# Palletizing robot arm for sacks

## Who and why
- Mills, feed plants and cement packers stack 25 kg paper sacks by hand. They want a robot arm with a gripper for two sacks, on its own floor stand.
- They run it themselves, and their own fitters repair it.
- Volume: 300 a year.

## Work
- Carry 110 kg, gripper included, at 2.4 m from the column's axis.
- Take two sacks at a time, end to end. A sack is up to 550 × 300 mm and 120 to 180 mm thick.
- Stack 900 sacks an hour, with conveyor and pallet a quarter turn apart.
- Serve a 1,200 × 1,000 mm pallet, its centre 1.6 m from the column and its 1,000 mm side pointing at it. The stack is 1,200 mm high, pallet included.
- Swing at least ±150° about the column, and turn the sacks at least 90° either way.

## Fits to
- Roller conveyor: 80 mm pitch, 25 mm clear between rollers, free for 60 mm below their tops.
- Tool face ISO 9409-1-125-6-M10, so that other grippers can be fitted.
- A separate control cabinet, 400 V three-phase, and air at 6 bar.

## Limits
- Stand and connections within 1.3 × 1.3 m of floor.
- At most 1,400 kg with stand and gripper.

## Surroundings and safety
- Dusty hall, hosed down: IP65 for the arm.
- If power fails, the arm stays where it is and the sacks stay held.
- With the drives off, one person can free the arm from beside its foot.

## Repair
- Any motor, gearbox or cable can be changed on site with a hoist and hand tools.

**Design reasoning**

## What the sacks ask of the arm

Two sacks weigh 50 kg, so the gripper may weigh 60. At two sacks a pick, 900 an hour leaves 8 s a cycle. I allow 1.3 s for each quarter-turn swing and 0.5 s for each grip, which leaves 1.1 s for each of four lifts.

The sacks only need to move, turn about a vertical line and stay level. Four driven axes do that.

## Where to put the heavy drives

| Layout | At the brief's limits | Result |
|---|---|---|
| Gantry | Its legs must straddle pallet and conveyor | Exceeds 1.3 m of floor |
| Open arm, a drive at each joint | Payload loads the shoulder with 110 × 9.81 × 2.14 = 2,310 N m; a 66 kg elbow drive adds 600 | Over the 2,740 N m that the motor holds at full speed, before any link is counted |
| Parallelogram arm, both arm drives at the shoulder | Payload loads the lower arm's axis with 110 × 9.81 × 0.945 = 1,020 N m | Chosen |

The lower arm is 945 mm long and the upper arm 1,025. The shoulder stands 260 mm out from the column and the tool axis 220 mm beyond the wrist. The arms may lean up to 65° from square to each other. With the lower arm 77° forward and the upper 12° down, reach is 260 + 920.8 + 1,002.6 + 220 = 2,403 mm.

## Moving the upper arm from the shoulder

A 400 mm crank pulls a rod on the upper arm's tail. At the 65° limit the rod lies 25° off the crank's line, and the 9,300 N m peak pulls it with 9,300 / (0.4 × sin 25°) = 55 kN. A 300 mm crank would make that 73 kN. The rod's shank, about 1,870 mm² after rounding, sees 29 MPa.

The rod runs in the robot's middle plane and the crank's disc to its left. The crank is therefore bent sideways, and gets a 43 mm disc and a rib 96 mm deep with the web. I estimate 150 MPa in its neck, still to be tested.

## Keeping the sacks level without a motor

A tilting drive at the wrist would be carried at full reach. Two levelling rods and a triangle on the elbow lead the moment back to the turret instead. The payload's 110 × 9.81 × 0.22 = 237 N m acts on a horn whose lever is never under 81 mm, so it alone puts 2.9 kN into the upper rod. The lower rod is cranked to pass round the shoulder drive.

## Four axes: need against supply

- **Column.** A stop from full speed brings an estimated 3.5 kJ at 145°/s, so the inertia is about 1,090 kg m². A quarter turn in 1.3 s needs 3.7 rad/s², or 4.1 kN m. Two swings in 8 s average 2.3 kN m (rms). Motor and reducer give 24 × 127 × 0.8 = 2.4 kN m rated and 6.6 peak. At 3,450 rpm only 18.5 × 127 × 0.8 = 1.9 are left, and the swing reaches 2,900.
- **Lower arm.** It holds an estimated 2,700 N m with the links. The drive gives 3,550 rated, but only 18.5 × 185 × 0.8 = 2,740 at full speed.
- **Upper arm.** It holds an estimated 1,750 N m. The same drive gives 3,550.
- **Tool.** Gripper and sacks have about 15 kg m², so the same quarter turn needs 56 N m of 365. The margin serves other grippers.

Each shoulder output has eighteen M12 screws. At 70 kN each, friction of 0.12 and a 94 mm radius they hold 14 kN m against 9.3. Taper roller pairs carry elbow and wrist. Double-row roller bearings hold the rods against rolling.

Polyurethane blocks end the arms' travel, each taking about 500 J in 20 mm. A 40 mm pin stops the column; an overrun bends it, and it is replaced.

## Lifting sacks off rollers

Suction leaks on dusty paper. Side clamps would need about 25 × 9.81 × 2 / (2 × 0.3) = 820 N on each flank, which squeezes a loose sack out of shape. Fingers go between the rollers and carry from below.

Each hand has two rows of eight 12.7 mm fingers at 80 mm pitch. The hands stand 640 mm apart, eight pitches, so both comb into one conveyor. A plate presses each sack from above with up to 295 N.

Half a sack and half that force, 270 N at the finger tips 135 mm out, ask 36 N m of a row. Its cylinder gives 1,500 N × 60 mm = 90 N m.

## What the main pieces are made of

At 300 a year, sand casting suits the large hollow links: one pattern gives walls, ribs and bosses together. It asks for draft, core openings and machining stock on the seats. Sheet and bar need no tooling of their own.

| Pieces | Material | Process |
|---|---|---|
| Base, turret, arms, crank, wrist housing, drive rod, lower levelling rod | Ductile iron | Sand cast, milled and bored |
| Motor adapters | Cast iron | Sand cast, turned |
| Triangle, upper levelling rod | Aluminium A356 | Sand cast, bored |
| Plinth | Steel S235 | Sawn, laser- or plasma-cut, welded, then milled |
| Pivot shafts, pins | 42CrMo4 | Turned |
| Tool flange, cable tube, centring ring | Steel C45 | Turned |
| Caps, seal ring | Aluminium 6061-T6 | Turned |
| Gripper frame, levers | S235, cross bars S355 | Sawn or laser-cut, welded |
| Gripper top plate | Aluminium 6061-T6 | Sawn, milled |
| Finger bars, fingers | Stainless 304 | Sawn; cut and bent |
| Press plates | Aluminium 5052-H32 | Laser-cut, folded |
| Connector box, hood | Steel DC01 | Laser-cut, folded |
| Gaskets | NBR | Laser-cut |

Motors, reducers, bearings, seals, cylinders, valves and clamps are bought.

Fitters would cut their hands on plain sawn or milled edges. The plinth's deck is therefore rounded by 2 mm, its anchor plates by 1.5 and the gripper's top plate by 1, with 10 to 12 mm corners. The turret's bay for the measuring board has a 2 mm chamfer. All other free edges of castings, plates, sheets, bars and tubes are broken by at least 0.5 mm with grinder, file or brush before assembly; the model still draws many of these sharp.

## Cables through turning joints

The harness rises through the column reducer and runs inside both arms. Cables in the column are at most 5.5 mm thick and lie loose over half a metre, which takes the twist. The largest plug, 28 mm across, passes the 62 mm liner, so a finished harness can be drawn in or out.

A hose and a cable loop from wrist to gripper. Clamps at both ends keep their pull off the fittings.

## When power fails

Each motor has a spring-applied brake. At the lower arm it holds 32 × 185 = 5,900 N m against 2,700. Bistable valves stay as they are, and a non-return valve keeps the gripper's air. Four guarded buttons at the foot release the brakes one by one while a key on the cabinet is turned.

A loaded arm sinks when its brake is released, so the key first cuts the drives. Once their contactors have dropped, two others short the windings of both shoulder motors, which then brake the fall. Only then are the buttons live.

A 24 V battery of 7 Ah backs the key's circuit, or nobody caught by the arm could be freed in a power cut. Four brakes and the contactors draw about 3.5 A, so it lasts over an hour. It doesn't back the supply that lifts the brakes at work, or they would stay open when the mains fail. All this sits in the cabinet, which the model leaves out.

## Building and repairing it

1. Weld the plinth, then mill its lands. Join column reducer, turret and base, and bolt them down.
2. Hang lower arm and crank between the cheeks as one unit. Push each shoulder reducer in from its own side, then adapter and motor.
3. Add upper arm, drive rod, wrist and levelling linkage.
4. Thread the harness, fill the oil, set the zeros with a gauge pin, and fit the gripper.

Shoulder drives come out the same way, with the arm on a hoist. The column reducer is screwed from below, so the robot must be lifted off its plinth.

## Check against the brief

- **110 kg at 2.4 m:** the reach is met at 2,403 mm. The load isn't shown yet, as the lower arm's 2,700 N m is an estimate; it has to be worked out from the links' weights. There is no payload to spare: 60 kg of gripper and 50 of sacks. The gripper must be weighed, and lightened if it is over.
- **Sack size:** met. There is 330 mm between the levers beside a 180 mm sack, and 102 to 202 mm under the press plate's screw heads.
- **900 sacks an hour:** to be tested; the column's motor works close to its rated torque. Its heating and the times of the lifts have to be worked out first; if it runs too hot, it must be a larger one.
- **Pallet and 1,200 mm stack:** met. The swinging fingers clear 1,320 mm over the farthest row.
- **Swing ±150°:** met, ±165°.
- **Sacks turned 90° either way:** to be tested. I estimate that the hose loop allows only −120° to +205°, so the controller holds the joint to that.
- **Conveyor:** met. Fingers of 12.7 mm enter 25 mm gaps and dip 38 mm.
- **Tool face, 400 V, 6 bar:** met, with six M10 on 125 mm round an 80 mm pilot, 400 V motors, and grip forces reckoned at 6 bar.
- **Floor:** met over stand and hood, 1,117 × 1,094 mm. Whether the floor cables' plugs and bends fit into the 183 mm left behind the hood is to be worked out from their sizes and tested; otherwise angled plugs are needed.
- **Mass:** met, 1,240 kg by estimate against 1,400.
- **IP65:** to be tested.
- **Power failure:** arm and grip hold by design; slow air leakage is to be tested.
- **Freeing the arm:** only partly met. The buttons are at the foot and work in a power cut too, but the key is on the cabinet; its switch must move beside them. A loaded arm sinks when its brake is released. The sinking speed against the shorted motors is to be tested with 110 kg.
- **Repair on site:** met for all but the column reducer, which is the slow one. Some 925 kg must be lifted for it, and the base has only two M12 threads for eye bolts, good for about 340 kg each. Stronger lifting points have to be designed.

Weak spots remain. Beside a sack already laid, the fingers must open above its top, so the next one drops up to 218 mm. The buyer has yet to say whether the sacks bear that; if not, the fingers need a flatter swing. The lower arm's drive has almost no continuous reserve at full speed, so its mean load over a cycle must be calculated, and its speed cut if that is too high. The controller must keep the gripper off the plinth. Thick places in the turret's cheeks and the upper arm's forks need X-rays on the first castings.

design.py (build123d, millimetres) builds the pieces and their assembly, and ends with product, the parts list, where each made piece names the folder of its shop programs. Its other words: bodies: what moves as one, the first standing still; joins: how the copies of a body hold; joints: a tree, each at 0 in the pose drawn; stops: copies that meet at the end of a range; loops: pins that close a linkage; couples: gears, screws, belts and cables; order: each copy with the way it comes from, and how far; show: about six seconds of the product at work; stands: false if it is held, hung or bolted down; mounted: what a wall, door or bench holds; carries: the load of its use; yearly: how many are made in a year; spec: the ratings, loads, sizes and flows of such a product; drives: what moves each axis; tools: tool points with their payload; harnesses: wires and cables with their ends, holds and runs, cut to length. Part 1 of 5:

FILE: design.py
"""Four-axis palletizing robot, 110 kg at 2.4 m, with a double sack gripper, on a welded plinth."""

import math
from collections import namedtuple
from functools import cache

from build123d import *


# Base, turret and gripper are drawn with z up. The links are drawn in their own plane, z along the pivots toward the robot's left.
# An outline is a row of circles (x, y, radius), anticlockwise, joined by tangents; a negative radius is hollow.
# A row of a lofted arm is (x, lower edge, upper edge, half width, half width of the room inside).
Drilling = namedtuple("Drilling", "at along d depth flat tap pitch thread sink ream", defaults=(False, 0, 0, 0, 0, False))
Seat = namedtuple("Seat", "at out pad steps cored", defaults=((), 0))  # a faced pad's radius, its bores (d, depth), the hole as cast
Turned = namedtuple("Turned", "start outside inside threads holes chamfer", defaults=((), (), (), 0.5))  # steps are (d, z of their end)
Folded = namedtuple("Folded", "length width t flanges")  # outside sizes; flanges: {direction in degrees: height}
Bearing = namedtuple("Bearing", "bore d width")
Circle_of = namedtuple("Circle_of", "d count size")  # a circle of screws
Motor = namedtuple("Motor", "square corner length flange spigot screws shaft reach key end_screw seal")
Reducer = namedtuple("Reducer", "hub race body flange seat top length screws")
Clamp = namedtuple("Clamp", "width height length ways screws size")  # ways are (place across, bore)

X, Y, Z = Vector(1, 0, 0), Vector(0, 1, 0), Vector(0, 0, 1)
SIDES = (1, -1)

# ---- Axes
SHOULDER_X, SHOULDER_Z = -260, 742.5
LOWER_ARM, UPPER_ARM, CRANK = 945, 1025, 400
AXIS_4_X, FLANGE_Y = -220, -251.5
FRONT_PIN, REAR_PIN = (-208, 162), (245, 140)  # the levelling pins, from elbow, wrist pivot or shoulder
LEVEL_Z = -205  # plane of the levelling linkage
POSE = {1: 7.5, 2: 35.5, 3: 20, 4: -11}
RANGE = {1: (-165, 165), 2: (-40, 85), 3: (-20, 120), 4: (-120, 205)}  # axis 4 could turn farther, but its hose loop could not

# ---- Shop
DRAFT, LEAD_IN, PAD = 1.5, 0.8, 3
PRESS, SLIDE, BEARING_FIT, HOUSING_FIT, TUBE_FIT = 0.06, 0.04, 0.01, 0.03, 0.08
SPIGOT_PLAY, SEAL_FIT, LIP = 0.2, 0.3, 0.6  # the play lets the reducers find their line before they are screwed tight
RELIEF = 4
PITCH = {3: 0.5, 4: 0.7, 5: 0.8, 6: 1, 8: 1.25, 10: 1.5, 12: 1.75, 16: 2, 20: 2.5}
CLEARANCE = {3: 3.2, 4: 4.5, 6: 6.6, 8: 9, 10: 11, 12: 13.5, 16: 17.5, 20: 22}
HEAD = {4: 7, 6: 10, 8: 13, 10: 16, 12: 18, 16: 24}
KEY = {4: 3, 6: 5, 8: 6, 10: 8, 12: 10, 16: 14}
CLINCH_HOLE, STANDOFF_HOLE, STANDOFF, SUNK_HEAD = 8.7, 4.2, 10, 13.5
DOWEL, FOOT_DOWEL, DOWEL_TIGHT, DOWEL_FREE = 10, 16, -0.02, 0.03  # dowels are twice as long as they are thick, and stand half in each piece
GAUGE_PIN = 8  # each axis is at its zero when this pin passes a pair of reamed holes
GASKET, GASKET_GAP = 1.5, 1.2
OIL_PLUG = (16, 1.5)  # thread and pitch

# ---- Bought drives
MAIN_MOTOR = Motor(174, 98, 220, 18, 114.3, Circle_of(200, 4, 12), 35, 55, 10, 8, Bearing(42, 55, 7))
WRIST_MOTOR = Motor(130, 74, 168, 12, 110, Circle_of(145, 4, 8), 22, 40, 6, 6, Bearing(29, 40, 7))
MOTOR_SHOULDER, MOTOR_SPIGOT, KEY_PROUD, KEYWAY, PLUG_PROUD = 8, 4, 3, 3.3, 2
MOTOR_PLUGS = {"motor": (-16, 23, "M23 8"), "resolver": (17, 17, "M17 9")}  # the receptacles: place across the end cover, thread, and the plug that each takes
PLUG_PLATE, PLUG_BOX = (84, 40, 3), [(50, 146, 6), (98, 146, 6), (82, 161, 6), (50, 161, 6)]  # they stand on a plate on the large motors, and under a box on the small one
COVER_SCREW = (10, 7, 4)  # counterbore, head and its height
BASE_REDUCER = Reducer(310, 350, 390, 446, 57, 85, 103, Circle_of(418, 16, 12))
ARM_REDUCER = Reducer(220, 240, 250, 300, 80, 102, 112, Circle_of(276, 16, 12))
WRIST_REDUCER = Reducer(104, 124, 136, 174, 21, 41, 56, Circle_of(156, 12, 8))
BASE_RATIO, ARM_RATIO, WRIST_RATIO = 35.6, 185, 81
BASE_SCREWS, ARM_SCREWS, FLANGE_SCREWS = Circle_of(260, 12, 16), Circle_of(188, 18, 12), Circle_of(60, 9, 10)  # by friction, each holds 1.5 times its peak torque or more
BASE_PILOT, ARM_PILOT, FLANGE_PILOT, PILOT = 190, 160, 36, 6
BASE_DOWEL_X, ARM_DOWEL_X, FLANGE_DOWEL_X = BASE_SCREWS.d / 2, ARM_SCREWS.d / 2, 43
ARM_SCREW_SEAT, ARM_FACE_SEAL = 98, 204  # an O-ring round the pilot and one round this circle shut in the screw holes
DRAIN, SUMP = Vector(-BASE_REDUCER.body / 2 - 2, 0, 19), (330, 11, 25)  # the port of reducer 1, and the groove above its seal: diameter, from, to
SCALLOP = (40, 13)  # the screws of reducer 1 lie in scallops of its flange: diameter, depth
ARM_SUN, WRIST_SUN = (28, 115), (18, 75)  # input gears: diameter, reach from the motor's face
CORD, GROOVE = 3, (4, 2.3)
MODULE, WHEEL_TEETH, PINION_TEETH, BACKLASH, GEAR_WIDTH = 2.5, 125, 35, 0.1, 25
MOTOR_1_ANGLE = -63.5
MOTOR_1 = (X * (MODULE * (WHEEL_TEETH + PINION_TEETH) / 2)).rotate(Axis.Z, MOTOR_1_ANGLE)
PINION_END = -MAIN_MOTOR.reach - 3

# ---- Bearings and seals
ELBOW_BEARING, WRIST_BEARING, ROD_BEARING = Bearing(60, 95, 23), Bearing(40, 68, 19), Bearing(30, 55, 34)
CRANK_BEARING, GEAR_BEARING = Bearing(200, 250, 24), Bearing(110, 140, 16)
ELBOW_SEAL, WRIST_SEAL, TUBE_SEAL, HUB_SEAL = Bearing(70, 85, 8), Bearing(48, 62, 7), Bearing(85, 100, 9), Bearing(50, WRIST_BEARING.d, 8)
ELBOW_NUT, WRIST_NUT = Bearing(60, 80, 11), Bearing(40, 58, 9)
ELBOW_MOUTH, WRIST_MOUTH = ELBOW_NUT.d + 20, WRIST_NUT.d + 20  # counterbores that take the nuts' sockets
CIRCLIP = Bearing(48, 58, 2)
SHIM = 1  # the thickness is chosen at assembly, so that the rods' eyes lie free in their forks
ELBOW_SHIM, WRIST_SHIM, CAGE_ROOM = 67, 46, 4  # the abutments of 32012 X and 32008 X: the widest shim and shoulder at a cone's small end, and the room that its cage needs beyond them

# ---- Dampers: polyurethane blocks on steel plates, at both ends of axis 2, of axis 3, and of the angle between the two
# A loaded arm brings 420 J at full speed; a block takes 500 J in 20 of its 50, with 50 kN, and the links have room for that.
DAMPER, ARM_DAMPER, DAMPER_HEIGHT, DAMPER_PLATE = (110, 36), (120, 60), 56, 6
DAMPER_SCREWS, DAMPER_MARGIN = [(s * 18, 0, 0) for s in SIDES], 3
OVERRUN, MOST_OPEN = 1, 65  # degrees from a range's end to its damper; the most by which axes 2 and 3 differ
DAMPER_X, DAMPER_LANE = 197, 120  # their middle along the link that meets them, and beside it

# ---- Plinth
DECK = (-515, 455, 480, 25.4)  # from x, to x, half width, thickness
PLINTH_TUBE, PLINTH_INSET = (101.6, 152.4, 4.76), 12
CROSS_BEAMS = (-425, 365)  # just outside the bolts of the robot's feet
LAND, LANDS = (170, 150, 2), [(x, s * 270) for x in (-314, 257) for s in SIDES]  # milled in one plane after welding, for the feet
ANCHOR_PLATE, ANCHOR_HOLES = (180, 190, 9.53), [(-55, 50), (55, 50)]
LAND_Z, LAND_CORNER = DECK[3] - LAND[2], 16
PLINTH_HEIGHT = ANCHOR_PLATE[2] + PLINTH_TUBE[1] + LAND_Z
SIDE_BEAM_Y = DECK[2] - PLINTH_INSET - PLINTH_TUBE[0] / 2
SIDE_BEAM, CROSS_BEAM = DECK[1] - DECK[0] - 2 * PLINTH_INSET, 2 * SIDE_BEAM_Y - PLINTH_TUBE[0]

# ---- Base
BASE_RIM, BASE_FOOT, BASE_TOP, BASE_SEAT, BASE_CEILING, BASE_REAR = 12, 45, 162, 200, 150, 345
BASE_DRUM = [(0, BASE_RIM), (328, BASE_RIM), (317, BASE_TOP - 8), (309, BASE_TOP), (204, BASE_TOP), (196, BASE_TOP + 8), (194, BASE_SEAT - PAD), (0, BASE_SEAT - PAD)]
BASE_ROOM, REAR_ROOM, LUG_WALL = 304, (190, 322, -172, 172), 22
FEET = [(-400, -200, -325), (340, 145, 325)]  # x of the toe, of the heel, and of the toe's wall at the top
FOOT_Y, FOOT_WALL = (165, 340, 300), 24
FOOT_BOLTS = [(x, s * y) for x, y in ((-355, 235), (-272, 300), (218, 300), (296, 245)) for s in SIDES]
FOOT_PINS = [(x, s * y) for x, y in ((-362, 305), (305, 308)) for s in SIDES]
FOOT_DOWELS = FOOT_PINS[::3]  # two of the four, across the diagonal: a round pin and a diamond pin
DIAMOND_LAND, DIAMOND_FIT = {FOOT_DOWEL: 3, DOWEL: 1.5}, 0.02  # the distance from a diamond pin to its round pin or pilot may be off by 0.13 either way
LIFTING_EYES, RIM_NOTCH = [(290, s * 184) for s in SIDES], 12
RIB_PITCH, RIB = 11.25, [(200, 0, 12), (292, 0, 17)]
RIB_ANGLES = [s * RIB_PITCH * k for k in range(4, 15) for s in SIDES]
RIB_TOP, REAR_BLOCK = 176, 205
STOP_LUG, STOP_LUG_TOP = (230, 312, -46, 46), 245
DRAIN_BAY = (-380, -262, -68, 68)
CABLE_DOOR, BASE_EARTH = (-85, 85, 26, 122), (-115, 85)
BASE_RECESS, KEEPER = 15.5, (BASE_PILOT - 1, 81, 3.04)  # a ring under the cable tube's collar

# ---- Connector box
BOX = Folded(200, 476, 1.9, {0: 156, 180: 156})  # a channel; its two sides and its rim are welded in all round
BOX_FLOOR, BOX_HEIGHT = 14, BOX.flanges[0]
RIM, RIM_WIDTH = (BOX.length - 2 * BOX.t, BOX.width, 6.35), 18
HOOD = Folded(255, BOX.width + 16, 3.04, {90: 33, 270: 33})
HOOD_SCREWS = [(s * (RIM[0] - RIM_WIDTH) / 2, (k / 3 - 0.5) * (RIM[1] - RIM_WIDTH)) for s in SIDES for k in range(4)]
BOX_SCREWS = [(s * 150, z) for s in SIDES for z in (40, 110)]
TRUNK_HOLE = (84, 52)  # a motor's plug passes beside the whole trunk
EARTH_WINDOW, TOOTHED_WASHER = (20, 50, 14), (11, 6.4, 0.7)  # the earth ring lies on the bare casting: the window's width, height and rise over the screw
BOX_GASKET = (-165, 165, 5, 130)
PANEL, PANEL_Z, PANEL_WINDOW = (420, 132, 3.04), 75, (360, 94)
PANEL_SCREWS = [(s * x, k * y) for x, y in ((197, 45), (66, 57)) for s in SIDES for k in SIDES]
POWER_SOCKET, POWER_FLANGE, POWER_AT = (112, 35), (140, 43, 5), (0, -22)  # the cut-out and flange of a heavy-duty housing, size 24B
POWER_HOLES = [(x, y) for x in (-65, 65) for y in (-16, 16)]
SIGNAL_AT, USER_AT, AIR_AT, EARTH_AT = (-100, -22), (100, -22), (145, -22), (-145, -22)
SOCKET_HOLE, BULKHEAD_HOLE = 20, 16
BRAKE_BOARD, BRAKE_BOARD_AT, BRAKE_STANDOFF = (130, 36), (-95, 26), 20
BRAKE_BOARD_HOLES = [(x, y) for x in (-59, 59) for y in (-12, 12)]
BUTTONS, BUTTON_HOLE, BUTTON_GUARD = [(x, 7) for x in (-39, -13, 13, 39)], 12, (20, 9)
BOARD = 1.6

# ---- Turret
TURRET_SEAT, TURRET_STEP, TURRET_DECK, MOTOR_1_SEAT, TUBE_TOP = BASE_SEAT + BASE_REDUCER.top, 335, 415, 420, 428
TURRET_RING, TURRET_DRUM, MOTOR_LOBE, TUBE_BOSS = 232, 223, 124, 80
GEAR_ROOM, GEAR_CEILING, PINION_FLOOR, REGISTER = 178, 393, 346, 20
CHEEK_IN, CHEEK_OUT, OUTPUT = 140, 215, 135
CHEEK_RECESS, RECESS_DEPTH = [(-345, 446, 20), (-125, 446, 20), (SHOULDER_X, SHOULDER_Z, 160)], 22
CHEEK = [(-365, 408, 20), (-105, 408, 20), (SHOULDER_X, SHOULDER_Z, 177)]
PLATFORM = (-380, -90, -200, 200)
HORN_PIN, HORN_FACE, HORN_BACK = (SHOULDER_X + REAR_PIN[0], SHOULDER_Z + REAR_PIN[1]), 178, 128
TURRET_HORN = [(-200, 430, 20), (-78, 420, 20), (240, 600, -300), (*HORN_PIN, 42), (SHOULDER_X, SHOULDER_Z + 20, 150)]
BUTTRESS = [(-150, 425, 20), (-82, 415, 20), (237, 600, -303), (-45, 795, 20), (-170, 800, 30)]
EAR_HOLES = [(-380, 910), (-442, 848)]
CHEEK_HOLES = [(-385, 622), (-360, 600), (-160, 600), (-135, 622), (-222, 555), (-222, 520)]
EAR = [(-420, 690, 25), (-215, 860, 40), (-268, 942, 26), (-312, 942, 26), *((x, z, 24) for x, z in EAR_HOLES)]  # a flat to stand on in the mill
DAMPER_BRACKETS = [(22, 95, 38, 190), (26, 34, 0, 168), (24, 58, 99, 168)]  # depth at the tip and at the root, the root's overhang, and the outer face
REST_X, REST_Z, REST_FOOT = 212, 83, (-114, -84)  # the damper that the crank's underside meets lies across, on a wall
ZERO_1_X, ZERO_2, ZERO_3, ZERO_4_Y = 250, (185, 98), (135, -88), -174  # the gauge pin's holes in turret, lower arm, crank and wrist
LEFT_WINDOW, RIGHT_WINDOW, RIGHT_POCKET = (-200, -112, 445, 565), (-312, -176, 443, 495), (-355, -118, 435, 555)
BOARD_BAY, BAY_SIZE, BAY_FACE, BAY_FLOOR = (-318, 497), (148, 156), 278, 178
BAY_WALL, BAY_HOLE = 20, 44
BAY_WAYS = {3: (16, 5), 1: (8, 5), "link": (0, 5.5), 4: (-8, 5), 2: (-16, 5)}  # place and diameter of each lead in the bay's grommet and clamp
BAY_CLAMP_Y, WINDOW_POSTS, WINDOW_POST_TOP = -116, [(-160, -118), (-255, 122)], 456
BAY_SCREWS = [(x, y) for x in (-61, 61) for y in (-65, 65)]
COVER = (140, 148, 3.04)
MEASURING_BOARD = (92, 100)
MEASURING_BOARD_HOLES = [(x, y) for x in (-40, 40) for y in (-44, 44)]
CELL_AT, CELL_PEGS, CELL_PEG = Vector(-26, 39), [(2.75, 6), (49.25, -6)], 2.6  # the holder of an AA cell
STOP_BLOCK, STOP_PIN_X, STOP_PIN_Z = (-378, -190, -52, 52), -292, 346
STOP_BOSS, STOP_BOSS_TOP = (96, 92), 450
STOP_POCKET, STOP_POCKET_DEPTH = (-358, -240, 364, 390), 10
STOP_PIN_D, STOP_PIN_FREE, STOP_SOCKET = 40, 136, 65  # an overrun at full speed, 3.5 kJ, bends the pin some 25 degrees; it is then replaced
TRUNK_CLAMP_X, TRUNK_CLAMP_Z, TRUNK_POST = -135, 560, (36, 72)  # so high that half a metre of the trunk lies along axis 1
FILLER, OIL_LEVEL = (120, 90), Vector(0, TURRET_DRUM - 4, 376)

# ---- Motor adapter
ADAPTER_FLANGE, ADAPTER_BOSS, ADAPTER_LENGTH = 22, (121, 54), 98
ADAPTER_PLUG = 103

# ---- Lower arm
LOWER_ROWS = [(40, -100, 122, 94, 48), (150, -54, 143, 95, 52), (300, -31, 135, 99, 86), (500, -29, 121, 108, 96), (700, -41, 101, 126, 110), (850, -55, 77, 137, 86), (LOWER_ARM, -60, 60, 138, 84)]
LOWER_WALL, LOWER_CREST = 12, 7
FOOT_R, FOOT_HALF, FOOT_GAP = 146, 100, 56
FOOT_FACE, FOOT_RECESS = 88, [(0, 0, FOOT_R + 6), (222, -52, 40)]  # the left leg stands back for the crank's disc and web
FOOT_ARCH, FOOT_NOTCH = (-200, 128, -200, 200), (60, 190, -170, -61)
HEAD_R, HEAD_HALF, HEAD_GAP = 68, 145, 92
HEAD_SCOOP = [(720, -120, 20), (1050, -120, 20), (1050, 150, 20), (625, 150, 20), (790, 10, -35)]
HEAD_NOTCH, NOTCH_CORNER = (698, 820, 20, 170), 36  # the fork's legs twist about these corners at every swing
LOWER_WINDOW = [(462, 32, 18), (630, 16, 18), (630, 42, 18), (462, 58, 18)]
SHUT_STOP, OPEN_STOP = (334, 44), (200, -9)  # where the crank's back and the underside of the upper arm's tail meet their dampers on the lower arm
OPEN_RIB, DAMPER_ROOM = (76, 46, 20), 16  # a rib from wall to wall under the sunk damper: width, height, floor; the room into which the damper bulges
CRANK_RELIEF, CRANK_RELIEF_Z = [(188, -48, 34)], 72
ARM_STOP, ARM_STOP_POCKET = (105, 258, 30, 110), (150, 238, 52, 86)  # the lug that meets both dampers of axis 2
REAR_PAD, REAR_PAD_HALF = (420, 490, -42, -18), 34
LOWER_CLAMPS = [(235, -12), (660, -2)]
LOWER_TAPS, LOWER_TAP_Z, TAP_BOSS = [(x, y) for x in (300, 385) for y in (45, 85)], 106, 12

# ---- Crank; its rows are (x, far face, near face, half height)
CRANK_ROWS = [(230, 6, 132, 42), (264, -38, 120, 43), (305, -57, 90, 43), (350, -59, 66, 45), (CRANK, -59, 59, 45)]
CRANK_R, CRANK_BACK, CRANK_FRONT, CRANK_HOLLOW, CRANK_PARTING = 140, FOOT_FACE + PAD, 134, 110, 118
CRANK_TOP, CRANK_BELLY = 58, -45  # the edges that meet the dampers of axis 3
# The web flares into the disc, and a deep rib wraps the lower arm's foot: they carry the rod's pull, which lies 118 beside the disc.
CRANK_FLARE = [(112, -120, 13), (190, CRANK_BELLY - 14, -14), (240, CRANK_BELLY + 12, 12)]
CRANK_WEB = [(0, 0, CRANK_R), *CRANK_FLARE, (244, CRANK_TOP - 8, 8), (137, CRANK_TOP + 14, -14)]
CRANK_RIB, CRANK_RIB_Z = [*CRANK_FLARE, (232, 30, 12), (164, -9, 13), (0, 0, -FOOT_R - 4)], 38
CRANK_ROOM, RIB_ROOM = [(254, 82, 18), (262, 50, 20)], [(196, -10, 12), (216, -4, 16)]  # pockets in the arm's underside and in the rib
RETAINER, RETAINER_SCREWS, RETAINER_GAP = (212, CRANK_HOLLOW, 9.53), Circle_of(136, 12, 8), 0.2  # a ring that clamps the crank's bearing on its hub
FORK_R, FORK_HALF, FORK_GAP, PIN_SEAT, PIN_BODY, PIN_HEAD = 51, 65, 27, 50, 38, 66
SLEEVE_SCREWS = Circle_of(52, 2, 6)
CRANK_SLOT = [(362, -90, 15), (480, -90, 15), (480, 90, 15), (165, 90, 15), (165, 60, 15), (314, -41, -30)]
TAIL_SLOT = [(190, -80, 15), (480, -80, 15), (480, 90, 15), (362, 90, 15), (312, 36, -30)]

# ---- Upper arm
UPPER_ROWS = [(-UPPER_ARM, -45, 46, 58, 48), (-950, -42, 62, 60, 51), (-720, -19, 96, 62, 53), (-480, 4, 131, 64, 55), (-300, 20, 150, 65, 56), (-150, 16, 162, 66, 57),
              (-40, 0, 169, 67, 58), (50, -4, 170, 67, 58), (120, -6, 156, 66, 57), (185, -8, 118, 64, 55), (240, -11, 77, 62, 52), (320, -20, 53, 60, 50), (CRANK, -38, 45, 59, 50)]
UPPER_WALL, UPPER_CREST = 9, 3
HUB = [(-215, 38, 16), (-165, -108, -118), (0, 0, 64), (140, -72, -66), (235, 20, 20), (0, 30, 30)]
HUB_HALF, HUB_GAP, NOSE_R, NOSE_HALF, NOSE_GAP = 85, 30, 51, 64, 22
HUB_SLOT = (-205, 170, -110, 62)
NOSE_SLOT = [(-1110, -90, 20), (-885, -90, 20), (-965, 95, 20), (-1110, 95, 20)]
UPPER_WINDOWS = [[(-900, 12, 21), (-825, 22, 21)], [(-655, 47, 25), (-580, 58, 25)], [(-160, 90, 23), (-5, 100, 23)]]
TOP_WINDOW = (-770, -620, 25, 175)
UPPER_CLAMPS = [(-310, 42), (-775, -2)]
UPPER_TAPS, UPPER_TAP_Z = [(-280, 55), (-280, 110), (-225, 70), (-225, 118), (-740, 12), (-740, 62)], 69
TAIL_PAD, TAIL_PAD_Z = [(262, 26, 11), (298, 20, 11)], 66
TAIL_FLOOR = (OPEN_STOP[0] - 28, OPEN_STOP[0] + 28, -30, 13)  # the wall is thicker where it meets the damper

# ---- Rods and triangle
EYE_R, EYE_HALF, EYE_THROAT = 46, 24, 49
DRIVE_ROD, LEVEL_ROD = (27, 19), (23, 15)  # half width, half thickness
DOGLEG, DOGLEG_AT, DOGLEG_R = 80, 230, 250
FLUTE, FLUTE_START = (10, 4), 92  # half width and depth of the levelling rods' flutes, and their distance from the eyes
TRIANGLE_HALF, TRIANGLE_HUB, TRIANGLE_FORK = 42, 51, 55
TRIANGLE_ROOM, TRIANGLE_GAP = [(-30, 78, 26), (70, 74, 24), (146, 132, 22), (-88, 130, 22)], 22
TRIANGLE = [(0, 4, 42), (REAR_PIN[0] - 6, REAR_PIN[1], 32), (FRONT_PIN[0] + 6, FRONT_PIN[1], 32)]
TRIANGLE_WINDOW = [(5, 82, 20), (100, 118, 14), (-70, 124, 14)]
TRIANGLE_SLOTS = [[(-285, 230, 12), (-285, -52, 12), (-30, -52, 12), (-105, 120, -30), (-168, 230, 12)], [(140, 20, 12), (325, 20, 12), (325, 210, 12), (205, 210, 12), (162, 125, -30)]]

# ---- Wrist
WRIST_TOP, WRIST_OUTPUT = -110, -226
WRIST_SEAT = WRIST_OUTPUT + WRIST_REDUCER.top
BOWL = [(0, WRIST_SEAT + PAD), (90, WRIST_SEAT + PAD), (92, -165), (102, -155), (102, WRIST_TOP - 9), (96, WRIST_TOP - PAD), (0, WRIST_TOP - PAD)]
LUG_IN, LUG_OUT = 69, 115
WRIST_LUG = [(-200, -138, 18), (-135, -140, 18), (0, 0, 52), (-205, -55, -58)]
WRIST_HORN = [(-245, -135, 20), (-150, -135, 20), (-112, 10, 14), (*FRONT_PIN, 42), (-529, 28, -305)]
WRIST_WEB = [(-150, -140, 14), (-120, -140, 14), (-62, -102, 10), (-100, -102, 10)]
HORN_FOOT = (-258, -150, -152, -116)
HORN_GUSSET, GUSSET_IN, GUSSET_OUT = [(-112, -45, 30)], 92, 130  # fills the crotch in which the horn leaves the right lug
WRIST_CLAMP = (-80, -90)
BRACKET, BRACKET_AT = Folded(120, 228, 4.76, {90: 42}), (-232, 122)  # so wide that the upper arm passes inside the hose post and its screw
BRACKET_NOTCH = (-80, -36, -67, 81)  # for the upper arm, when it hangs past its range
HORN_IN, HORN_OUT = 107, 139
BRACKET_SCREWS, BRACKET_SCREW_DROP = (-30, -50), 27
WRIST_SOCKET, WRIST_AIR = (8, -95), (42, -95)
TOOL_FACE, TOOL_SCREWS, TOOL_PILOT = 160, Circle_of(125, 6, 10), 80  # ISO 9409-1-125-6-M10

# ---- Cable clamps: bore, height of the bore, half the distance of the screws
ARM_CLAMP, TRUNK_CLAMP, CLAMP_LENGTH, CLAMP_GRIP = (17, 26, 16), (28, 41, 24), 24, 18
BAY_CLAMP = Clamp(66, 16, 20, list(BAY_WAYS.values()), (-26, 26), 6)
LEAD_CLAMP, HOSE_CLAMP = Clamp(53, 27, 30, [(-14.5, 5), (14.5, 13.5)], (0,), 8), Clamp(36, 27, 30, [(-10, 8), (10, 11)], (0,), 6)  # twin clamps of DIN 3015-3
HOSE_POST, HOSE_POST_HOLES, HOSE_CLAMP_Z = Folded(34, 36, 4.76, {0: 160}), [(-7, s * 9) for s in SIDES], 143
WRIST_POST, SHELF_CLAMP = (18, -58), (178, 45)  # the gripper's clamp lies low, on a tongue of its shelf, so that the hose passes under the upper arm

# ---- Gripper: under 60 kg, so that with two sacks of 25 kg it stays within the payload
TOP_PLATE, TOP_PLATE_BORE, POST = (460, 300, 9.53), 70, (25.4, 50.8, 25.4)  # a post stands on both webs of its beam
BEAM, BEAM_LENGTH, BEAM_Y = (50.8, 63.5, 1.6), 920, 100
POSTS = [(x, s * BEAM_Y) for x in (-150, 150) for s in SIDES]
BEAM_TOP = -TOP_PLATE[2] - POST[2]
BEAM_BOTTOM = BEAM_TOP - BEAM[1]
CROSS_BAR, CROSS_BAR_X = (31.75, 12.7, 450), 120
BLOCK_HEIGHT, BLOCK_HOLES, BLOCK_FOOT = 28, 40, 10
SHAFT_D, SHAFT_Y, SHAFT_Z = 19.05, 175, BEAM_BOTTOM - CROSS_BAR[1] - BLOCK_HEIGHT
LEVER_T = 9.53
LEVER_X = CROSS_BAR_X + (CROSS_BAR[0] + LEVER_T) / 2
SHAFT_LENGTH = 296
OPENING, LEVER_ARM, CLEVIS_PIN = 45, 65, 10
LEVER_PIN = (LEVER_ARM * math.sin(math.radians(OPENING / 2)), -LEVER_ARM * math.cos(math.radians(OPENING / 2)))
FINGER_BAR, FINGER_BAR_LENGTH, FINGER_Y, BAR_DROPS = (25.4, 25.4, 1.2), 590, -35, (165, 255)
LEVER_EDGE = FINGER_Y + FINGER_BAR[0] / 2
JAW = [(LEVER_EDGE - 6, 28, -6), (LEVER_EDGE - FINGER_BAR[0] + 2, 16, 2)]  # root and tip, from a bar's middle: each bar lies between two jaws, and is welded on three sides
JAWS = [(x, s * y - drop, r) for drop in BAR_DROPS for s in SIDES for x, y, r in JAW[::s]]
JAW_PLAY, LEVER_WINDOW = 0.2, [(4, -37, 16)]
LEVER = [(0, 0, -LEVER_EDGE), *JAWS[:-1], (LEVER_EDGE + 10, -268, 10), (70, -135, -60), (*LEVER_PIN, 15)]
CLEVIS_BUSH = Bearing(CLEVIS_PIN, 12, 8)  # ISO 3547, in the lever that the cylinder drives
FINGER_D, FINGER_PITCH, FINGERS = 12.7, 80, 8
FINGER_XS = [FINGER_PITCH * (k - (FINGERS - 1) / 2) for k in range(FINGERS)]
HAND_X = FINGERS * FINGER_PITCH / 2  # both hands comb into the same row of rollers
FINGER_TOP, FINGER_SHANK, FINGER_BEND, FINGER_TINE, FINGER_TIP = -146, 155, 30, 140, 2
ANCHOR_Y, ANCHOR_Z = 75, SHAFT_Z + LEVER_PIN[1]
ANCHOR_LUG = [(0, 0, 15), (22, 91, 5), (-22, 91, 5)]
CYLINDER_OPEN, CYLINDER_STROKE = ANCHOR_Y + SHAFT_Y + LEVER_PIN[0], 2 * LEVER_PIN[0]
BARREL, PISTON_ROD, BARREL_PORTS, CLEVIS = (72, 63, 175), 20, (55, 150), 20
BRIDGE, SHELF, SHELF_X, VALVES_X = (50, 220, 4.76), (200, 190, 4.76), 30, -45
PRESSER, PRESSER_STROKE, PRESSER_SCREWS = (42, 92, 138), 100, 34
PRESS_PLATE = Folded(420, 226, 3.04, {90: 22, 270: 22})
PRESSER_TOP = BEAM_BOTTOM - BRIDGE[2]
PRESSER_FOOT = PRESSER_TOP - PRESSER[2] - 14
VALVES, VALVE_SCREWS, VALVE_PORTS, VALVE_PORT_Y, SHELF_WINDOW = (70, 90, 48), 43, (-24, 0, 24), 25, (66, 84)
SHELF_CUTOUT, SHELF_TONGUE = (12, 88, -66, 8), (90, 195, 27, 63)
SHELF_TOP = BEAM_TOP + SHELF[2]
REGULATOR, REGULATOR_AT, REGULATOR_SCREWS = (46, 100), (62, 55), 32
REGULATOR_PORTS = {"in": (Vector(0, 0, 42), X), "near": (Vector(0, -11, 42), -X), "far": (Vector(0, 11, 42), -X)}
VALVE_INLETS = {"air": (0, -28), "in": (24, 25), "out": (-24, 25)}
SWITCH_INLETS = {"inner": (-1, -14), "outer": (1, -34), "press": (-1, 14), "pressure": (1, -6)}  # end of the island and place along it
SWITCH, PRESSURE_SWITCH = (10, 36, 7), (16, 22)
FINGER_LEAD, PRESS_LEAD = Vector(0, -105, BARREL[0] / 2 + 5), Vector(-PRESSER[0] / 2 - 5, 0, -26)  # where the leads leave the cylinders' switches
GRIP_ROW = -1  # the row of valve ports that is live to grip: it feeds the finger cylinders' rod ends and the press cylinder's cap end
PRESSER_PORTS = {GRIP_ROW: -30, -GRIP_ROW: -60}  # side and height


# ---- Holes
def around(screws, z=0):
    """The places of a circle of screws, the first half a pitch off the x axis."""
    return [Vector(screws.d / 2, 0, z).rotate(Axis.Z, (k + 0.5) * 360 / screws.count) for k in range(screws.count)]


def tapped(at, along, size, thread, pitch=0):
    pitch = pitch or PITCH[size]
    return Drilling(Vector(at), along, round(size - pitch, 1), thread + 3 * pitch, False, size, pitch, thread)


def cleared(at, along, size, depth):
    return Drilling(Vector(at), along, CLEARANCE[size], depth)


def reamed(at, along, d, depth):
    return Drilling(Vector(at), along, d, depth, ream=True)


def oil_port(at, along, thread):
    return tapped(at, along, OIL_PLUG[0], thread, OIL_PLUG[1])


def spot_face(floor, along, d, depth=6):
    return Drilling(Vector(floor) - along * depth, along, d, depth, True)


def tooling(places, along, depth):
    return [cleared(p, along, 6, depth) for p in places]  # for the screws that hold a casting on the mill


def clamp_holes(places):
    """For the countersunk screws that hold arm clamps from behind the wall."""
    heads = [Vector(x, y - CLAMP_GRIP, s * ARM_CLAMP[2]) for x, y in places for s in SIDES]
    return [Drilling(p - Y * 40, Y, SUNK_HEAD + 2, 39.5) for p in heads] + [cleared(p, Y, 6, CLAMP_GRIP + 2)._replace(sink=SUNK_HEAD) for p in heads]


def fork_seats(x, y, half):
    """The sleeve's flange is sunk in the right cheek; the pin slides in the left."""
    flange = {1: [], -1: [(PIN_HEAD + 1, half - PIN_SEAT)]}
    return [Seat(Vector(x, y, s * half), Z * s, FORK_R - 13, [*flange[s], (PIN_BODY, half - FORK_GAP + 1)]) for s in SIDES]


def fork_holes(x, y):
    return [tapped(p + (x, y), Z, 6, 14) for p in around(SLEEVE_SCREWS, -PIN_SEAT)]


def damper_seat(link, x, y, z, side, across=False):
    """The seat of the damper that just touches a link at (x, y), from its +y or -y side; the seat's z points at the link."""
    return link * Plane((x, y + side * DAMPER_HEIGHT, z), Z if across else X, Y * -side).location


def screw_holes(seats, places, size, thread):
    return [tapped((seat * Pos(p)).position, -Plane(seat).z_dir, size, thread) for seat in seats for p in places]


def cup_steps(face, cup, bearing, mouth):
    return [(mouth, face - cup - bearing.width), (bearing.d - HOUSING_FIT, face - cup)]


def eye_seats(length):
    bores = {-1: (ROD_BEARING.d - HOUSING_FIT, EYE_HALF + ROD_BEARING.width / 2), 1: (EYE_THROAT, EYE_HALF - 10)}
    return [Seat(Vector(x, 0, s * EYE_HALF), Z * s, EYE_R - 6, [bores[s]]) for s in SIDES for x in (0, length)]


def horn_holes(face, out):
    return [spot_face(face - out * HORN_SCREW_SEAT, out, 22, 10), cleared(face - out * HORN_SCREW_SEAT, out, 10, 16)]


HORN_SOCKET, HORN_SCREW_SEAT = 30, 42
ELBOW_CUP, WRIST_CUP, TRIANGLE_CUP = 104, 80, 14  # where the cups stop, from the link's middle
ELBOW_STUD, WRIST_STUD = (50, 20, 30, 2), (36, 13, 24, 2)  # the stub shafts' pilot, its length, thread, pitch

SHOULDER = Pos(SHOULDER_X, 0, SHOULDER_Z) * Rot(90, 0, 0)
TURRET_DAMPERS = [  # axis 2 forward and back, on the right; axis 3 down and up, on the left
    damper_seat(SHOULDER * Rot(0, 0, 90 + RANGE[2][1] + OVERRUN), DAMPER_X, ARM_STOP[3], -DAMPER_LANE, 1),
    damper_seat(SHOULDER * Rot(0, 0, 90 + RANGE[2][0] - OVERRUN), DAMPER_X, ARM_STOP[2], -DAMPER_LANE, -1),
    damper_seat(SHOULDER * Rot(0, 0, RANGE[3][1] + OVERRUN), DAMPER_X, CRANK_TOP, DAMPER_LANE, 1),
    damper_seat(SHOULDER * Rot(0, 0, RANGE[3][0] - OVERRUN), REST_X, CRANK_BELLY, REST_Z, -1, True)]
OPEN_DAMPER = damper_seat(Pos(X * LOWER_ARM) * Rot(0, 0, -90 - MOST_OPEN - OVERRUN), *OPEN_STOP, 0, -1, True)
SHUT_DAMPER = damper_seat(Rot(0, 0, MOST_OPEN + OVERRUN - 90), *SHUT_STOP, 0, 1, True)
CLAMP_POSTS = [(Pos(BOARD_BAY[0], BAY_CLAMP_Y, BOARD_BAY[1] - BAY_CLAMP.height / 2), BAY_CLAMP), *((Pos(*p, WINDOW_POST_TOP), LEAD_CLAMP) for p in WINDOW_POSTS)]

DECK_FIXING = tooling(around(Circle_of(400, 4, 6), DECK[3]), -Z, DECK[3] + 1)
DECK_HOLES = [*(tapped((*p, LAND_Z), -Z, 20, LAND_Z + 6) for p in FOOT_BOLTS), *(reamed((*p, LAND_Z), -Z, FOOT_DOWEL + DOWEL_TIGHT, LAND_Z + 3) for p in FOOT_DOWELS)]

BASE_SEATS = [
    Seat(Z * (BASE_CEILING - PAD), -Z, 150, (), BASE_PILOT - 10),
    Seat(Z * BASE_SEAT, Z, 160, [(BASE_PILOT, BASE_RECESS)], BASE_PILOT - 10),
    *(Seat(Vector(p), -Z, 33) for p in FOOT_BOLTS), *(Seat(Vector(p), -Z, 20) for p in FOOT_PINS)]
BASE_JACKS = [tapped((Vector(FOOT_BOLTS[k]) + FOOT_BOLTS[k + 2]) / 2 + Z * BASE_FOOT, -Z, 10, BASE_FOOT - BASE_RIM + 4) for k in (0, 1, 4, 5)]  # they hold it on the mill, then take levelling screws
BASE_HOLES = [
    *BASE_JACKS,
    *(spot_face((x, y, BASE_FOOT - 1), -Z, 42) for x, y in FOOT_BOLTS),
    *(cleared((x, y, BASE_FOOT - 1), -Z, 20, BASE_FOOT + 2) for x, y in FOOT_BOLTS),
    *(cleared(p, -Z, 16, 60) for p in around(BASE_SCREWS, BASE_SEAT)), reamed((BASE_DOWEL_X, 0, BASE_SEAT), -Z, DOWEL + DOWEL_TIGHT, DOWEL + 2),
    *(reamed(p, Z, FOOT_DOWEL + DOWEL_FREE, BASE_FOOT + 3) for p in FOOT_PINS), reamed((ZERO_1_X, 0, STOP_LUG_TOP), -Z, GAUGE_PIN, 16),
    *(tapped((*p, RIB_TOP - 3), -Z, 12, 22) for p in LIFTING_EYES),
    *(tapped((BASE_REAR, y, BOX_FLOOR + z), -X, 8, 18) for y, z in BOX_SCREWS), tapped((BASE_REAR, *BASE_EARTH), -X, 6, 14)]

BAY_CENTRE = Vector(BOARD_BAY[0], -BAY_FACE, BOARD_BAY[1])
TURRET_PIN = Vector(HORN_PIN[0], HORN_FACE, HORN_PIN[1])
TURRET_SEATS = [
    Seat(Z * TURRET_SEAT, -Z, TURRET_RING - 5, [(BASE_REDUCER.body + SPIGOT_PLAY, REGISTER)], BASE_REDUCER.body - 2 * PAD),
    Seat(Z * GEAR_CEILING, -Z, 82, [(GEAR_BEARING.d + SLIDE / 2, GEAR_BEARING.width)], 128),  # the load stands still on the outer ring, which slides in
    Seat(Z * TUBE_TOP, Z, 58, [(TUBE_SEAL.d, TUBE_SEAL.width)], 92),
    Seat(MOTOR_1 + Z * MOTOR_1_SEAT, Z, 116, [(MAIN_MOTOR.spigot, 8)], 104),
    *(Seat(Vector(SHOULDER_X, s * CHEEK_OUT, SHOULDER_Z), Y * s, 154, [(ARM_REDUCER.body + SPIGOT_PLAY, 25)], ARM_REDUCER.body - 8) for s in SIDES),
    Seat(TURRET_PIN, Y, 30, [(ROD_BEARING.bore, HORN_SOCKET)]),
    Seat(Vector(STOP_PIN_X, 0, STOP_PIN_Z), -Z, 28)]
TURRET_FIXING = [
    *(Drilling(Vector(x, s * (CHEEK_IN + 24), z), Y * -s, 16, 26) for x, z in EAR_HOLES for s in SIDES),
    *tooling([(x, s * y, TURRET_DECK + 6) for x in (-360, -305, -250) for y in (64, 88) for s in SIDES], -Z, 32),
    *(h for s in SIDES for h in tooling([(x, s * CHEEK_OUT, z) for x, z in CHEEK_HOLES], Y * -s, CHEEK_OUT - CHEEK_IN - RECESS_DEPTH + 3))]
TURRET_HOLES = [
    *(tapped(p, Z, 12, 26) for p in around(BASE_REDUCER.screws, TURRET_SEAT)),
    *(tapped(MOTOR_1 + p, -Z, 12, 20) for p in (q.rotate(Axis.Z, MOTOR_1_ANGLE) for q in around(MAIN_MOTOR.screws, MOTOR_1_SEAT))),
    *(tapped((SHOULDER_X + p.X, s * CHEEK_OUT, SHOULDER_Z + p.Y), Y * -s, 12, 27) for s in SIDES for p in around(ARM_REDUCER.screws)),
    *(tapped(BAY_CENTRE + Vector(x, 0, z), Y, 6, 15) for x, z in BAY_SCREWS),
    *TURRET_FIXING,
    *screw_holes(TURRET_DAMPERS, DAMPER_SCREWS, 8, 13), *(h for at, clamp in CLAMP_POSTS for h in screw_holes([at], [X * x for x in clamp.screws], clamp.size, 18)),
    reamed((STOP_PIN_X, 0, STOP_PIN_Z), Z, STOP_PIN_D, STOP_SOCKET - 0.9),  # the pin's chamfer seats in the drill's point
    cleared((STOP_PIN_X, 0, STOP_BOSS_TOP), -Z, 10, STOP_BOSS_TOP - STOP_PIN_Z - STOP_SOCKET),
    *(tapped((TRUNK_CLAMP_X, s * TRUNK_CLAMP[2], TRUNK_CLAMP_Z), -Z, 6, 14) for s in SIDES),
    spot_face((*FILLER, TURRET_DECK - 1), -Z, 26), oil_port((*FILLER, TURRET_DECK - 1), -Z, 22), spot_face(OIL_LEVEL, -Y, 26), oil_port(OIL_LEVEL, -Y, 16)._replace(depth=46),
    reamed((ZERO_1_X, 0, TURRET_STEP + 6), -Z, GAUGE_PIN, 56), reamed((SHOULDER_X - ZERO_2[1], CHEEK_IN + 22, SHOULDER_Z + ZERO_2[0]), -Y, GAUGE_PIN, 23),
    reamed((SHOULDER_X + ZERO_3[0], PAD - CHEEK_OUT, SHOULDER_Z + ZERO_3[1]), Y, GAUGE_PIN, CHEEK_OUT - CHEEK_IN - 1),
    *horn_holes(TURRET_PIN, Y)]

ADAPTER_SEATS = [
    Seat(Vector(), -Z, ARM_REDUCER.flange / 2, [(ARM_REDUCER.body, 11)], 216),
    Seat(Z * ADAPTER_LENGTH, Z, 118, [(MAIN_MOTOR.spigot, 8)], 104)]
ADAPTER_PLUGS = [Vector(0, s * ADAPTER_PLUG, ADAPTER_BOSS[1] - 1) for s in SIDES]
ADAPTER_JACKS = [tapped((s * ARM_REDUCER.screws.d / 2, 0, ADAPTER_FLANGE), -Z, 8, ADAPTER_FLANGE + 3) for s in SIDES]  # they hold it on the mill, then take jacking screws
ADAPTER_HOLES = [
    *ADAPTER_JACKS,
    *(spot_face(p, -Z, 20) for p in around(ARM_REDUCER.screws, ADAPTER_FLANGE - 1)),
    *(cleared(p, -Z, 12, ADAPTER_FLANGE) for p in around(ARM_REDUCER.screws, ADAPTER_FLANGE - 1)),
    *(tapped(p, -Z, 12, 21) for p in around(MAIN_MOTOR.screws, ADAPTER_LENGTH)),
    *(spot_face(p, -Z, 24) for p in ADAPTER_PLUGS), *(oil_port(p, -Z, 22) for p in ADAPTER_PLUGS)]

LOWER_SEATS = [
    Seat(Z * -OUTPUT, -Z, 118, [(ARM_PILOT, PILOT + 4)], ARM_PILOT - 6),
    Seat(Z * FOOT_FACE, Z, FOOT_R - 9, [(CRANK_BEARING.d - HOUSING_FIT, CRANK_BEARING.width + 0.5)], 236),  # the reducers, not this bearing, place the two links
    *(Seat(Vector(LOWER_ARM, 0, s * HEAD_HALF), Z * s, HEAD_R - 11, [*cup_steps(HEAD_HALF, ELBOW_CUP, ELBOW_BEARING, ELBOW_MOUTH), (ELBOW_SEAL.d, HEAD_HALF - HEAD_GAP + 1)], 74) for s in SIDES)]
LOWER_MOUNTS = [tapped((x, y, s * LOWER_TAP_Z), Z * -s, 8, 24) for x, y in LOWER_TAPS for s in SIDES]
LOWER_HOLES = [
    *(tapped(p, Z, 12, 27) for p in around(ARM_SCREWS, -OUTPUT)), reamed((ARM_DOWEL_X, 0, -OUTPUT), Z, DOWEL + DOWEL_TIGHT, DOWEL + 2), reamed((*ZERO_2, 1 - OUTPUT), Z, GAUGE_PIN, 16),
    *screw_holes([OPEN_DAMPER, SHUT_DAMPER], DAMPER_SCREWS, 8, 13), *LOWER_MOUNTS, *clamp_holes(LOWER_CLAMPS), *(tapped((sum(REAR_PAD[:2]) / 2, REAR_PAD[2], s * 18), Y, 8, 10) for s in SIDES)]

CRANK_RACE = FOOT_FACE - CRANK_BEARING.width
CRANK_HUB_END = CRANK_RACE + RETAINER_GAP
CRANK_SPIGOT, CRANK_SHOULDER = (CRANK_BEARING.bore + BEARING_FIT, FOOT_FACE - CRANK_HUB_END), 212
CRANK_SEATS = [
    Seat(Z * OUTPUT, Z, 112, [(ARM_PILOT, PILOT + 4)], CRANK_HOLLOW),
    Seat(Z * CRANK_HUB_END, -Z, CRANK_BEARING.bore / 2 + PAD, (), CRANK_HOLLOW),
    *fork_seats(CRANK, 0, FORK_HALF)]
CRANK_JACKS = [tapped(p, -Z, 8, CRANK_FRONT - CRANK_BACK + 3) for p in around(Circle_of(256, 4, 8), CRANK_FRONT)]  # they hold it on the mill, then take jacking screws

CRANK_HOLES = [
    *CRANK_JACKS, *(tapped(p, -Z, 12, 26) for p in around(ARM_SCREWS, OUTPUT)), reamed((ARM_DOWEL_X, 0, OUTPUT), -Z, DOWEL + DOWEL_TIGHT, DOWEL + 2),
    *(tapped(p, Z, 8, 18) for p in around(RETAINER_SCREWS, CRANK_HUB_END)), *fork_holes(CRANK, 0), reamed((*ZERO_3, CRANK_FRONT), -Z, GAUGE_PIN, 16)]
DRIVE_ROD_HOLES = tooling([(x, 0, DRIVE_ROD[1]) for x in (70, LOWER_ARM - 70)], -Z, 2 * DRIVE_ROD[1] + 1)
LOWER_ROD_HOLES = tooling([(x, -29, LEVEL_ROD[1]) for x in (64, LOWER_ARM - 64)], -Z, 2 * LEVEL_ROD[1] + 1)
UPPER_ROD_HOLES = tooling([(x, 0, LEVEL_ROD[1]) for x in (64, UPPER_ARM - 64)], -Z, 2 * LEVEL_ROD[1] + 1)

STUB_PLACES = [(0, HUB_HALF, HUB_GAP, ELBOW_STUD), (-UPPER_ARM, NOSE_HALF, NOSE_GAP, WRIST_STUD)]
UPPER_SEATS = [*(Seat(Vector(x, 0, s * half), Z * s, stud[0] / 2 + 17, [(stud[0], stud[1] + 1)]) for x, half, _, stud in STUB_PLACES for s in SIDES), *fork_seats(CRANK, 0, FORK_HALF)]
UPPER_MOUNTS = [tapped((x, y, s * UPPER_TAP_Z), Z * -s, 8, 20) for x, y in UPPER_TAPS for s in SIDES]
UPPER_HOLES = [
    *(tapped((x, 0, s * (half - stud[1] - 1)), Z * -s, stud[2], half - gap - stud[1] + 4, stud[3]) for x, half, gap, stud in STUB_PLACES for s in SIDES),
    *UPPER_MOUNTS, *clamp_holes(UPPER_CLAMPS), *fork_holes(CRANK, 0)]

TRIANGLE_STEPS = cup_steps(TRIANGLE_HUB, TRIANGLE_CUP, WRIST_BEARING, WRIST_MOUTH)
TRIANGLE_SEATS = [
    Seat(Z * TRIANGLE_HUB, Z, 44, TRIANGLE_STEPS[1:], 56), Seat(Z * -TRIANGLE_HUB, -Z, 44, TRIANGLE_STEPS, 56),
    *fork_seats(*FRONT_PIN, TRIANGLE_FORK), *fork_seats(*REAR_PIN, TRIANGLE_FORK)]
TRIANGLE_FIXING = [h for s in SIDES for h in tooling([(x, y, s * TRIANGLE_HALF) for x, y in ((-88, 168), (160, 96), (-56, 48), (66, 40))], Z * -s, TRIANGLE_HALF + 1)]
TRIANGLE_HOLES = [*TRIANGLE_FIXING, *fork_holes(*FRONT_PIN), *fork_holes(*REAR_PIN)]

WRIST_PIN = Vector(*FRONT_PIN, -HORN_FACE)
WRIST_SEATS = [
    Seat(Vector(AXIS_4_X, WRIST_SEAT, 0), -Y, 89, [(WRIST_REDUCER.body, 17)], 100),
    Seat(Vector(AXIS_4_X, WRIST_TOP, 0), Y, 86, [(WRIST_MOTOR.spigot, 7)], 100),
    *(Seat(Z * (s * LUG_OUT), Z * s, 44, [*cup_steps(LUG_OUT, WRIST_CUP, WRIST_BEARING, WRIST_MOUTH), (WRIST_SEAL.d, LUG_OUT - LUG_IN + 1)], 52) for s in SIDES),
    Seat(WRIST_PIN, -Z, 30, [(ROD_BEARING.bore, HORN_SOCKET)])]
WRIST_PLUG = Vector(AXIS_4_X - 104, -138, 0)
WRIST_FIXING = [*tooling([(x, y, -HORN_OUT) for x, y in ((-200, -50), (-135, 20), (-190, 60))], Z, HORN_OUT - HORN_IN + 1),
                *(h for k in SIDES for h in tooling([(-140, -115 + k * 50, s * 88) for s in SIDES], Y * -k, 51)), *tooling([(*WRIST_CLAMP, s * 45) for s in SIDES], -Y, 52)]
WRIST_HOLES = [
    *(tapped((AXIS_4_X + p.X, WRIST_SEAT, p.Y), Y, 8, 18) for p in around(WRIST_REDUCER.screws)),
    *(tapped((AXIS_4_X + p.X, WRIST_TOP, p.Y), -Y, 8, 16) for p in around(WRIST_MOTOR.screws)),
    *(tapped((BRACKET_AT[0] - x, BRACKET_AT[1] - BRACKET_SCREW_DROP, -HORN_IN), -Z, 6, 16) for x in BRACKET_SCREWS),
    oil_port(WRIST_PLUG, X, 16)._replace(depth=58), *WRIST_FIXING, reamed((AXIS_4_X - BOWL[2][0], ZERO_4_Y, 0), X, GAUGE_PIN, 12),
    *horn_holes(WRIST_PIN, -Z), *clamp_holes([WRIST_CLAMP])]

FLANGE_T, FLANGE_RECESS, FLANGE_SCREW_SEAT = WRIST_OUTPUT - FLANGE_Y, 6, 16.5
DOWEL_AT = X * (TOOL_SCREWS.d / 2)
FLANGE_HOLES = [
    *(tapped(p, Z, 10, FLANGE_T + 3) for p in around(TOOL_SCREWS)),
    *(spot_face(p, Z, 18, FLANGE_SCREW_SEAT - FLANGE_RECESS) for p in around(FLANGE_SCREWS, FLANGE_SCREW_SEAT)),
    *(cleared(p, Z, 10, 10) for p in around(FLANGE_SCREWS, FLANGE_SCREW_SEAT)),
    reamed(DOWEL_AT, Z, DOWEL + DOWEL_TIGHT, DOWEL + 2), reamed((FLANGE_DOWEL_X, 0, FLANGE_T), -Z, DOWEL + DOWEL_TIGHT, DOWEL + 2),
    reamed((-TOOL_FACE / 2, 0, 8), X, GAUGE_PIN, 12)]  # a forked gauge joins this hole to the one in the wrist housing
TOP_PLATE_HOLES = [*(cleared(p, -Z, 10, TOP_PLATE[2] + 1) for p in [*around(TOOL_SCREWS), *POSTS]), reamed(DOWEL_AT, -Z, DOWEL + DOWEL_FREE, TOP_PLATE[2] + 1)]
RIM_HOLES = [tapped((*p, RIM[2]), -Z, 6, RIM[2] + 2) for p in HOOD_SCREWS]
TOP_PLATE_SEAT = Seat(Vector(), Z, 0, [(TOP_PLATE_BORE, TOP_PLATE[2] + 0.5)])
POST_HOLES = [tapped((0, 0, POST[2]), -Z, 10, POST[2] + 4)]
CROSS_BAR_HOLES = [tapped((0, s * SHAFT_Y + k * BLOCK_HOLES, -CROSS_BAR[1] / 2), Z, 8, CROSS_BAR[1] + 3) for s in SIDES for k in SIDES]
FINGER_BAR_HOLES = [Drilling(Vector(x, 0, FINGER_BAR[1] / 2), -Z, FINGER_D + 0.2, FINGER_BAR[1] + 2) for x in FINGER_XS]
LEVER_BORES = [reamed(Z * LEVER_T, -Z, SHAFT_D + 0.03, LEVER_T + 2), reamed((*LEVER_PIN, LEVER_T), -Z, CLEVIS_BUSH.d, LEVER_T + 2)]
LEVER_SET_SCREW = tapped((LEVER_EDGE, 0, LEVER_T / 2), X, 5, 15)
INSERT_SCREW = tapped((12, 0, -17), Z, 5, 7)
LUG_BORES = [reamed(Z * LEVER_T, -Z, CLEVIS_PIN, LEVER_T + 2)]
SHELF_HOLES = [tapped((x, y, SHELF[2]), -Z, 4, SHELF[2] + 2) for s in SIDES for x, y in ((VALVES_X + s * VALVE_SCREWS, 0), (REGULATOR_AT[0], REGULATOR_AT[1] + s * REGULATOR_SCREWS))]
GAUGE_PORTS = [tapped((0, s * REGULATOR[0] / 2, 42), Y * -s, 10, 10, 1) for s in SIDES]  # behind the non-return valve: for the dump valve and the pressure switch


# ---- Turned pieces; z counts from the middle of their link, threads are (d, pitch, tip, end)
KEY_SOCKET = (19.1, 20)  # flats and depth; a 19 key tightens the elbow's shafts to 600 N m and the wrist's to 300


def key_pilot(end):
    return Drilling(Z * end, -Z, 19.5, KEY_SOCKET[1] + 5)


def stub(half, gap, stud, seal, shoulder, cup, bearing, nut, pitch):
    """A stub shaft: stud and pilot in the upper arm, seal land, a shoulder that passes under the bearing's cage, journal, and the lock nut's thread.
    On the right a shim ring lies between shoulder and cone, and the nut clamps them: this places the link. The left nut sets the preload."""
    pilot, length, size, fine = stud
    end = cup + bearing.width + nut.width + 1
    steps = [(size, half - length), (pilot - SLIDE / 2, half), (seal.bore, cup - CAGE_ROOM), (shoulder, cup - SHIM), (bearing.bore + BEARING_FIT, cup + bearing.width - 4), (bearing.bore, end)]
    return Turned(gap + 1, steps, threads=[(size, fine, gap + 1, half - length - RELIEF), (bearing.bore, pitch, end, cup + bearing.width - 2)], holes=[key_pilot(end)], chamfer=1)


ELBOW_SHAFT = stub(HUB_HALF, HUB_GAP, ELBOW_STUD, ELBOW_SEAL, ELBOW_SHIM, ELBOW_CUP, ELBOW_BEARING, ELBOW_NUT, 2)
WRIST_SHAFT = stub(NOSE_HALF, NOSE_GAP, WRIST_STUD, WRIST_SEAL, WRIST_SHIM, WRIST_CUP, WRIST_BEARING, WRIST_NUT, 1.5)
TRIANGLE_CONE = TRIANGLE_CUP + WRIST_BEARING.width
LINK_SHAFT_END = -LEVEL_Z + TRIANGLE_CONE + WRIST_NUT.width + 1
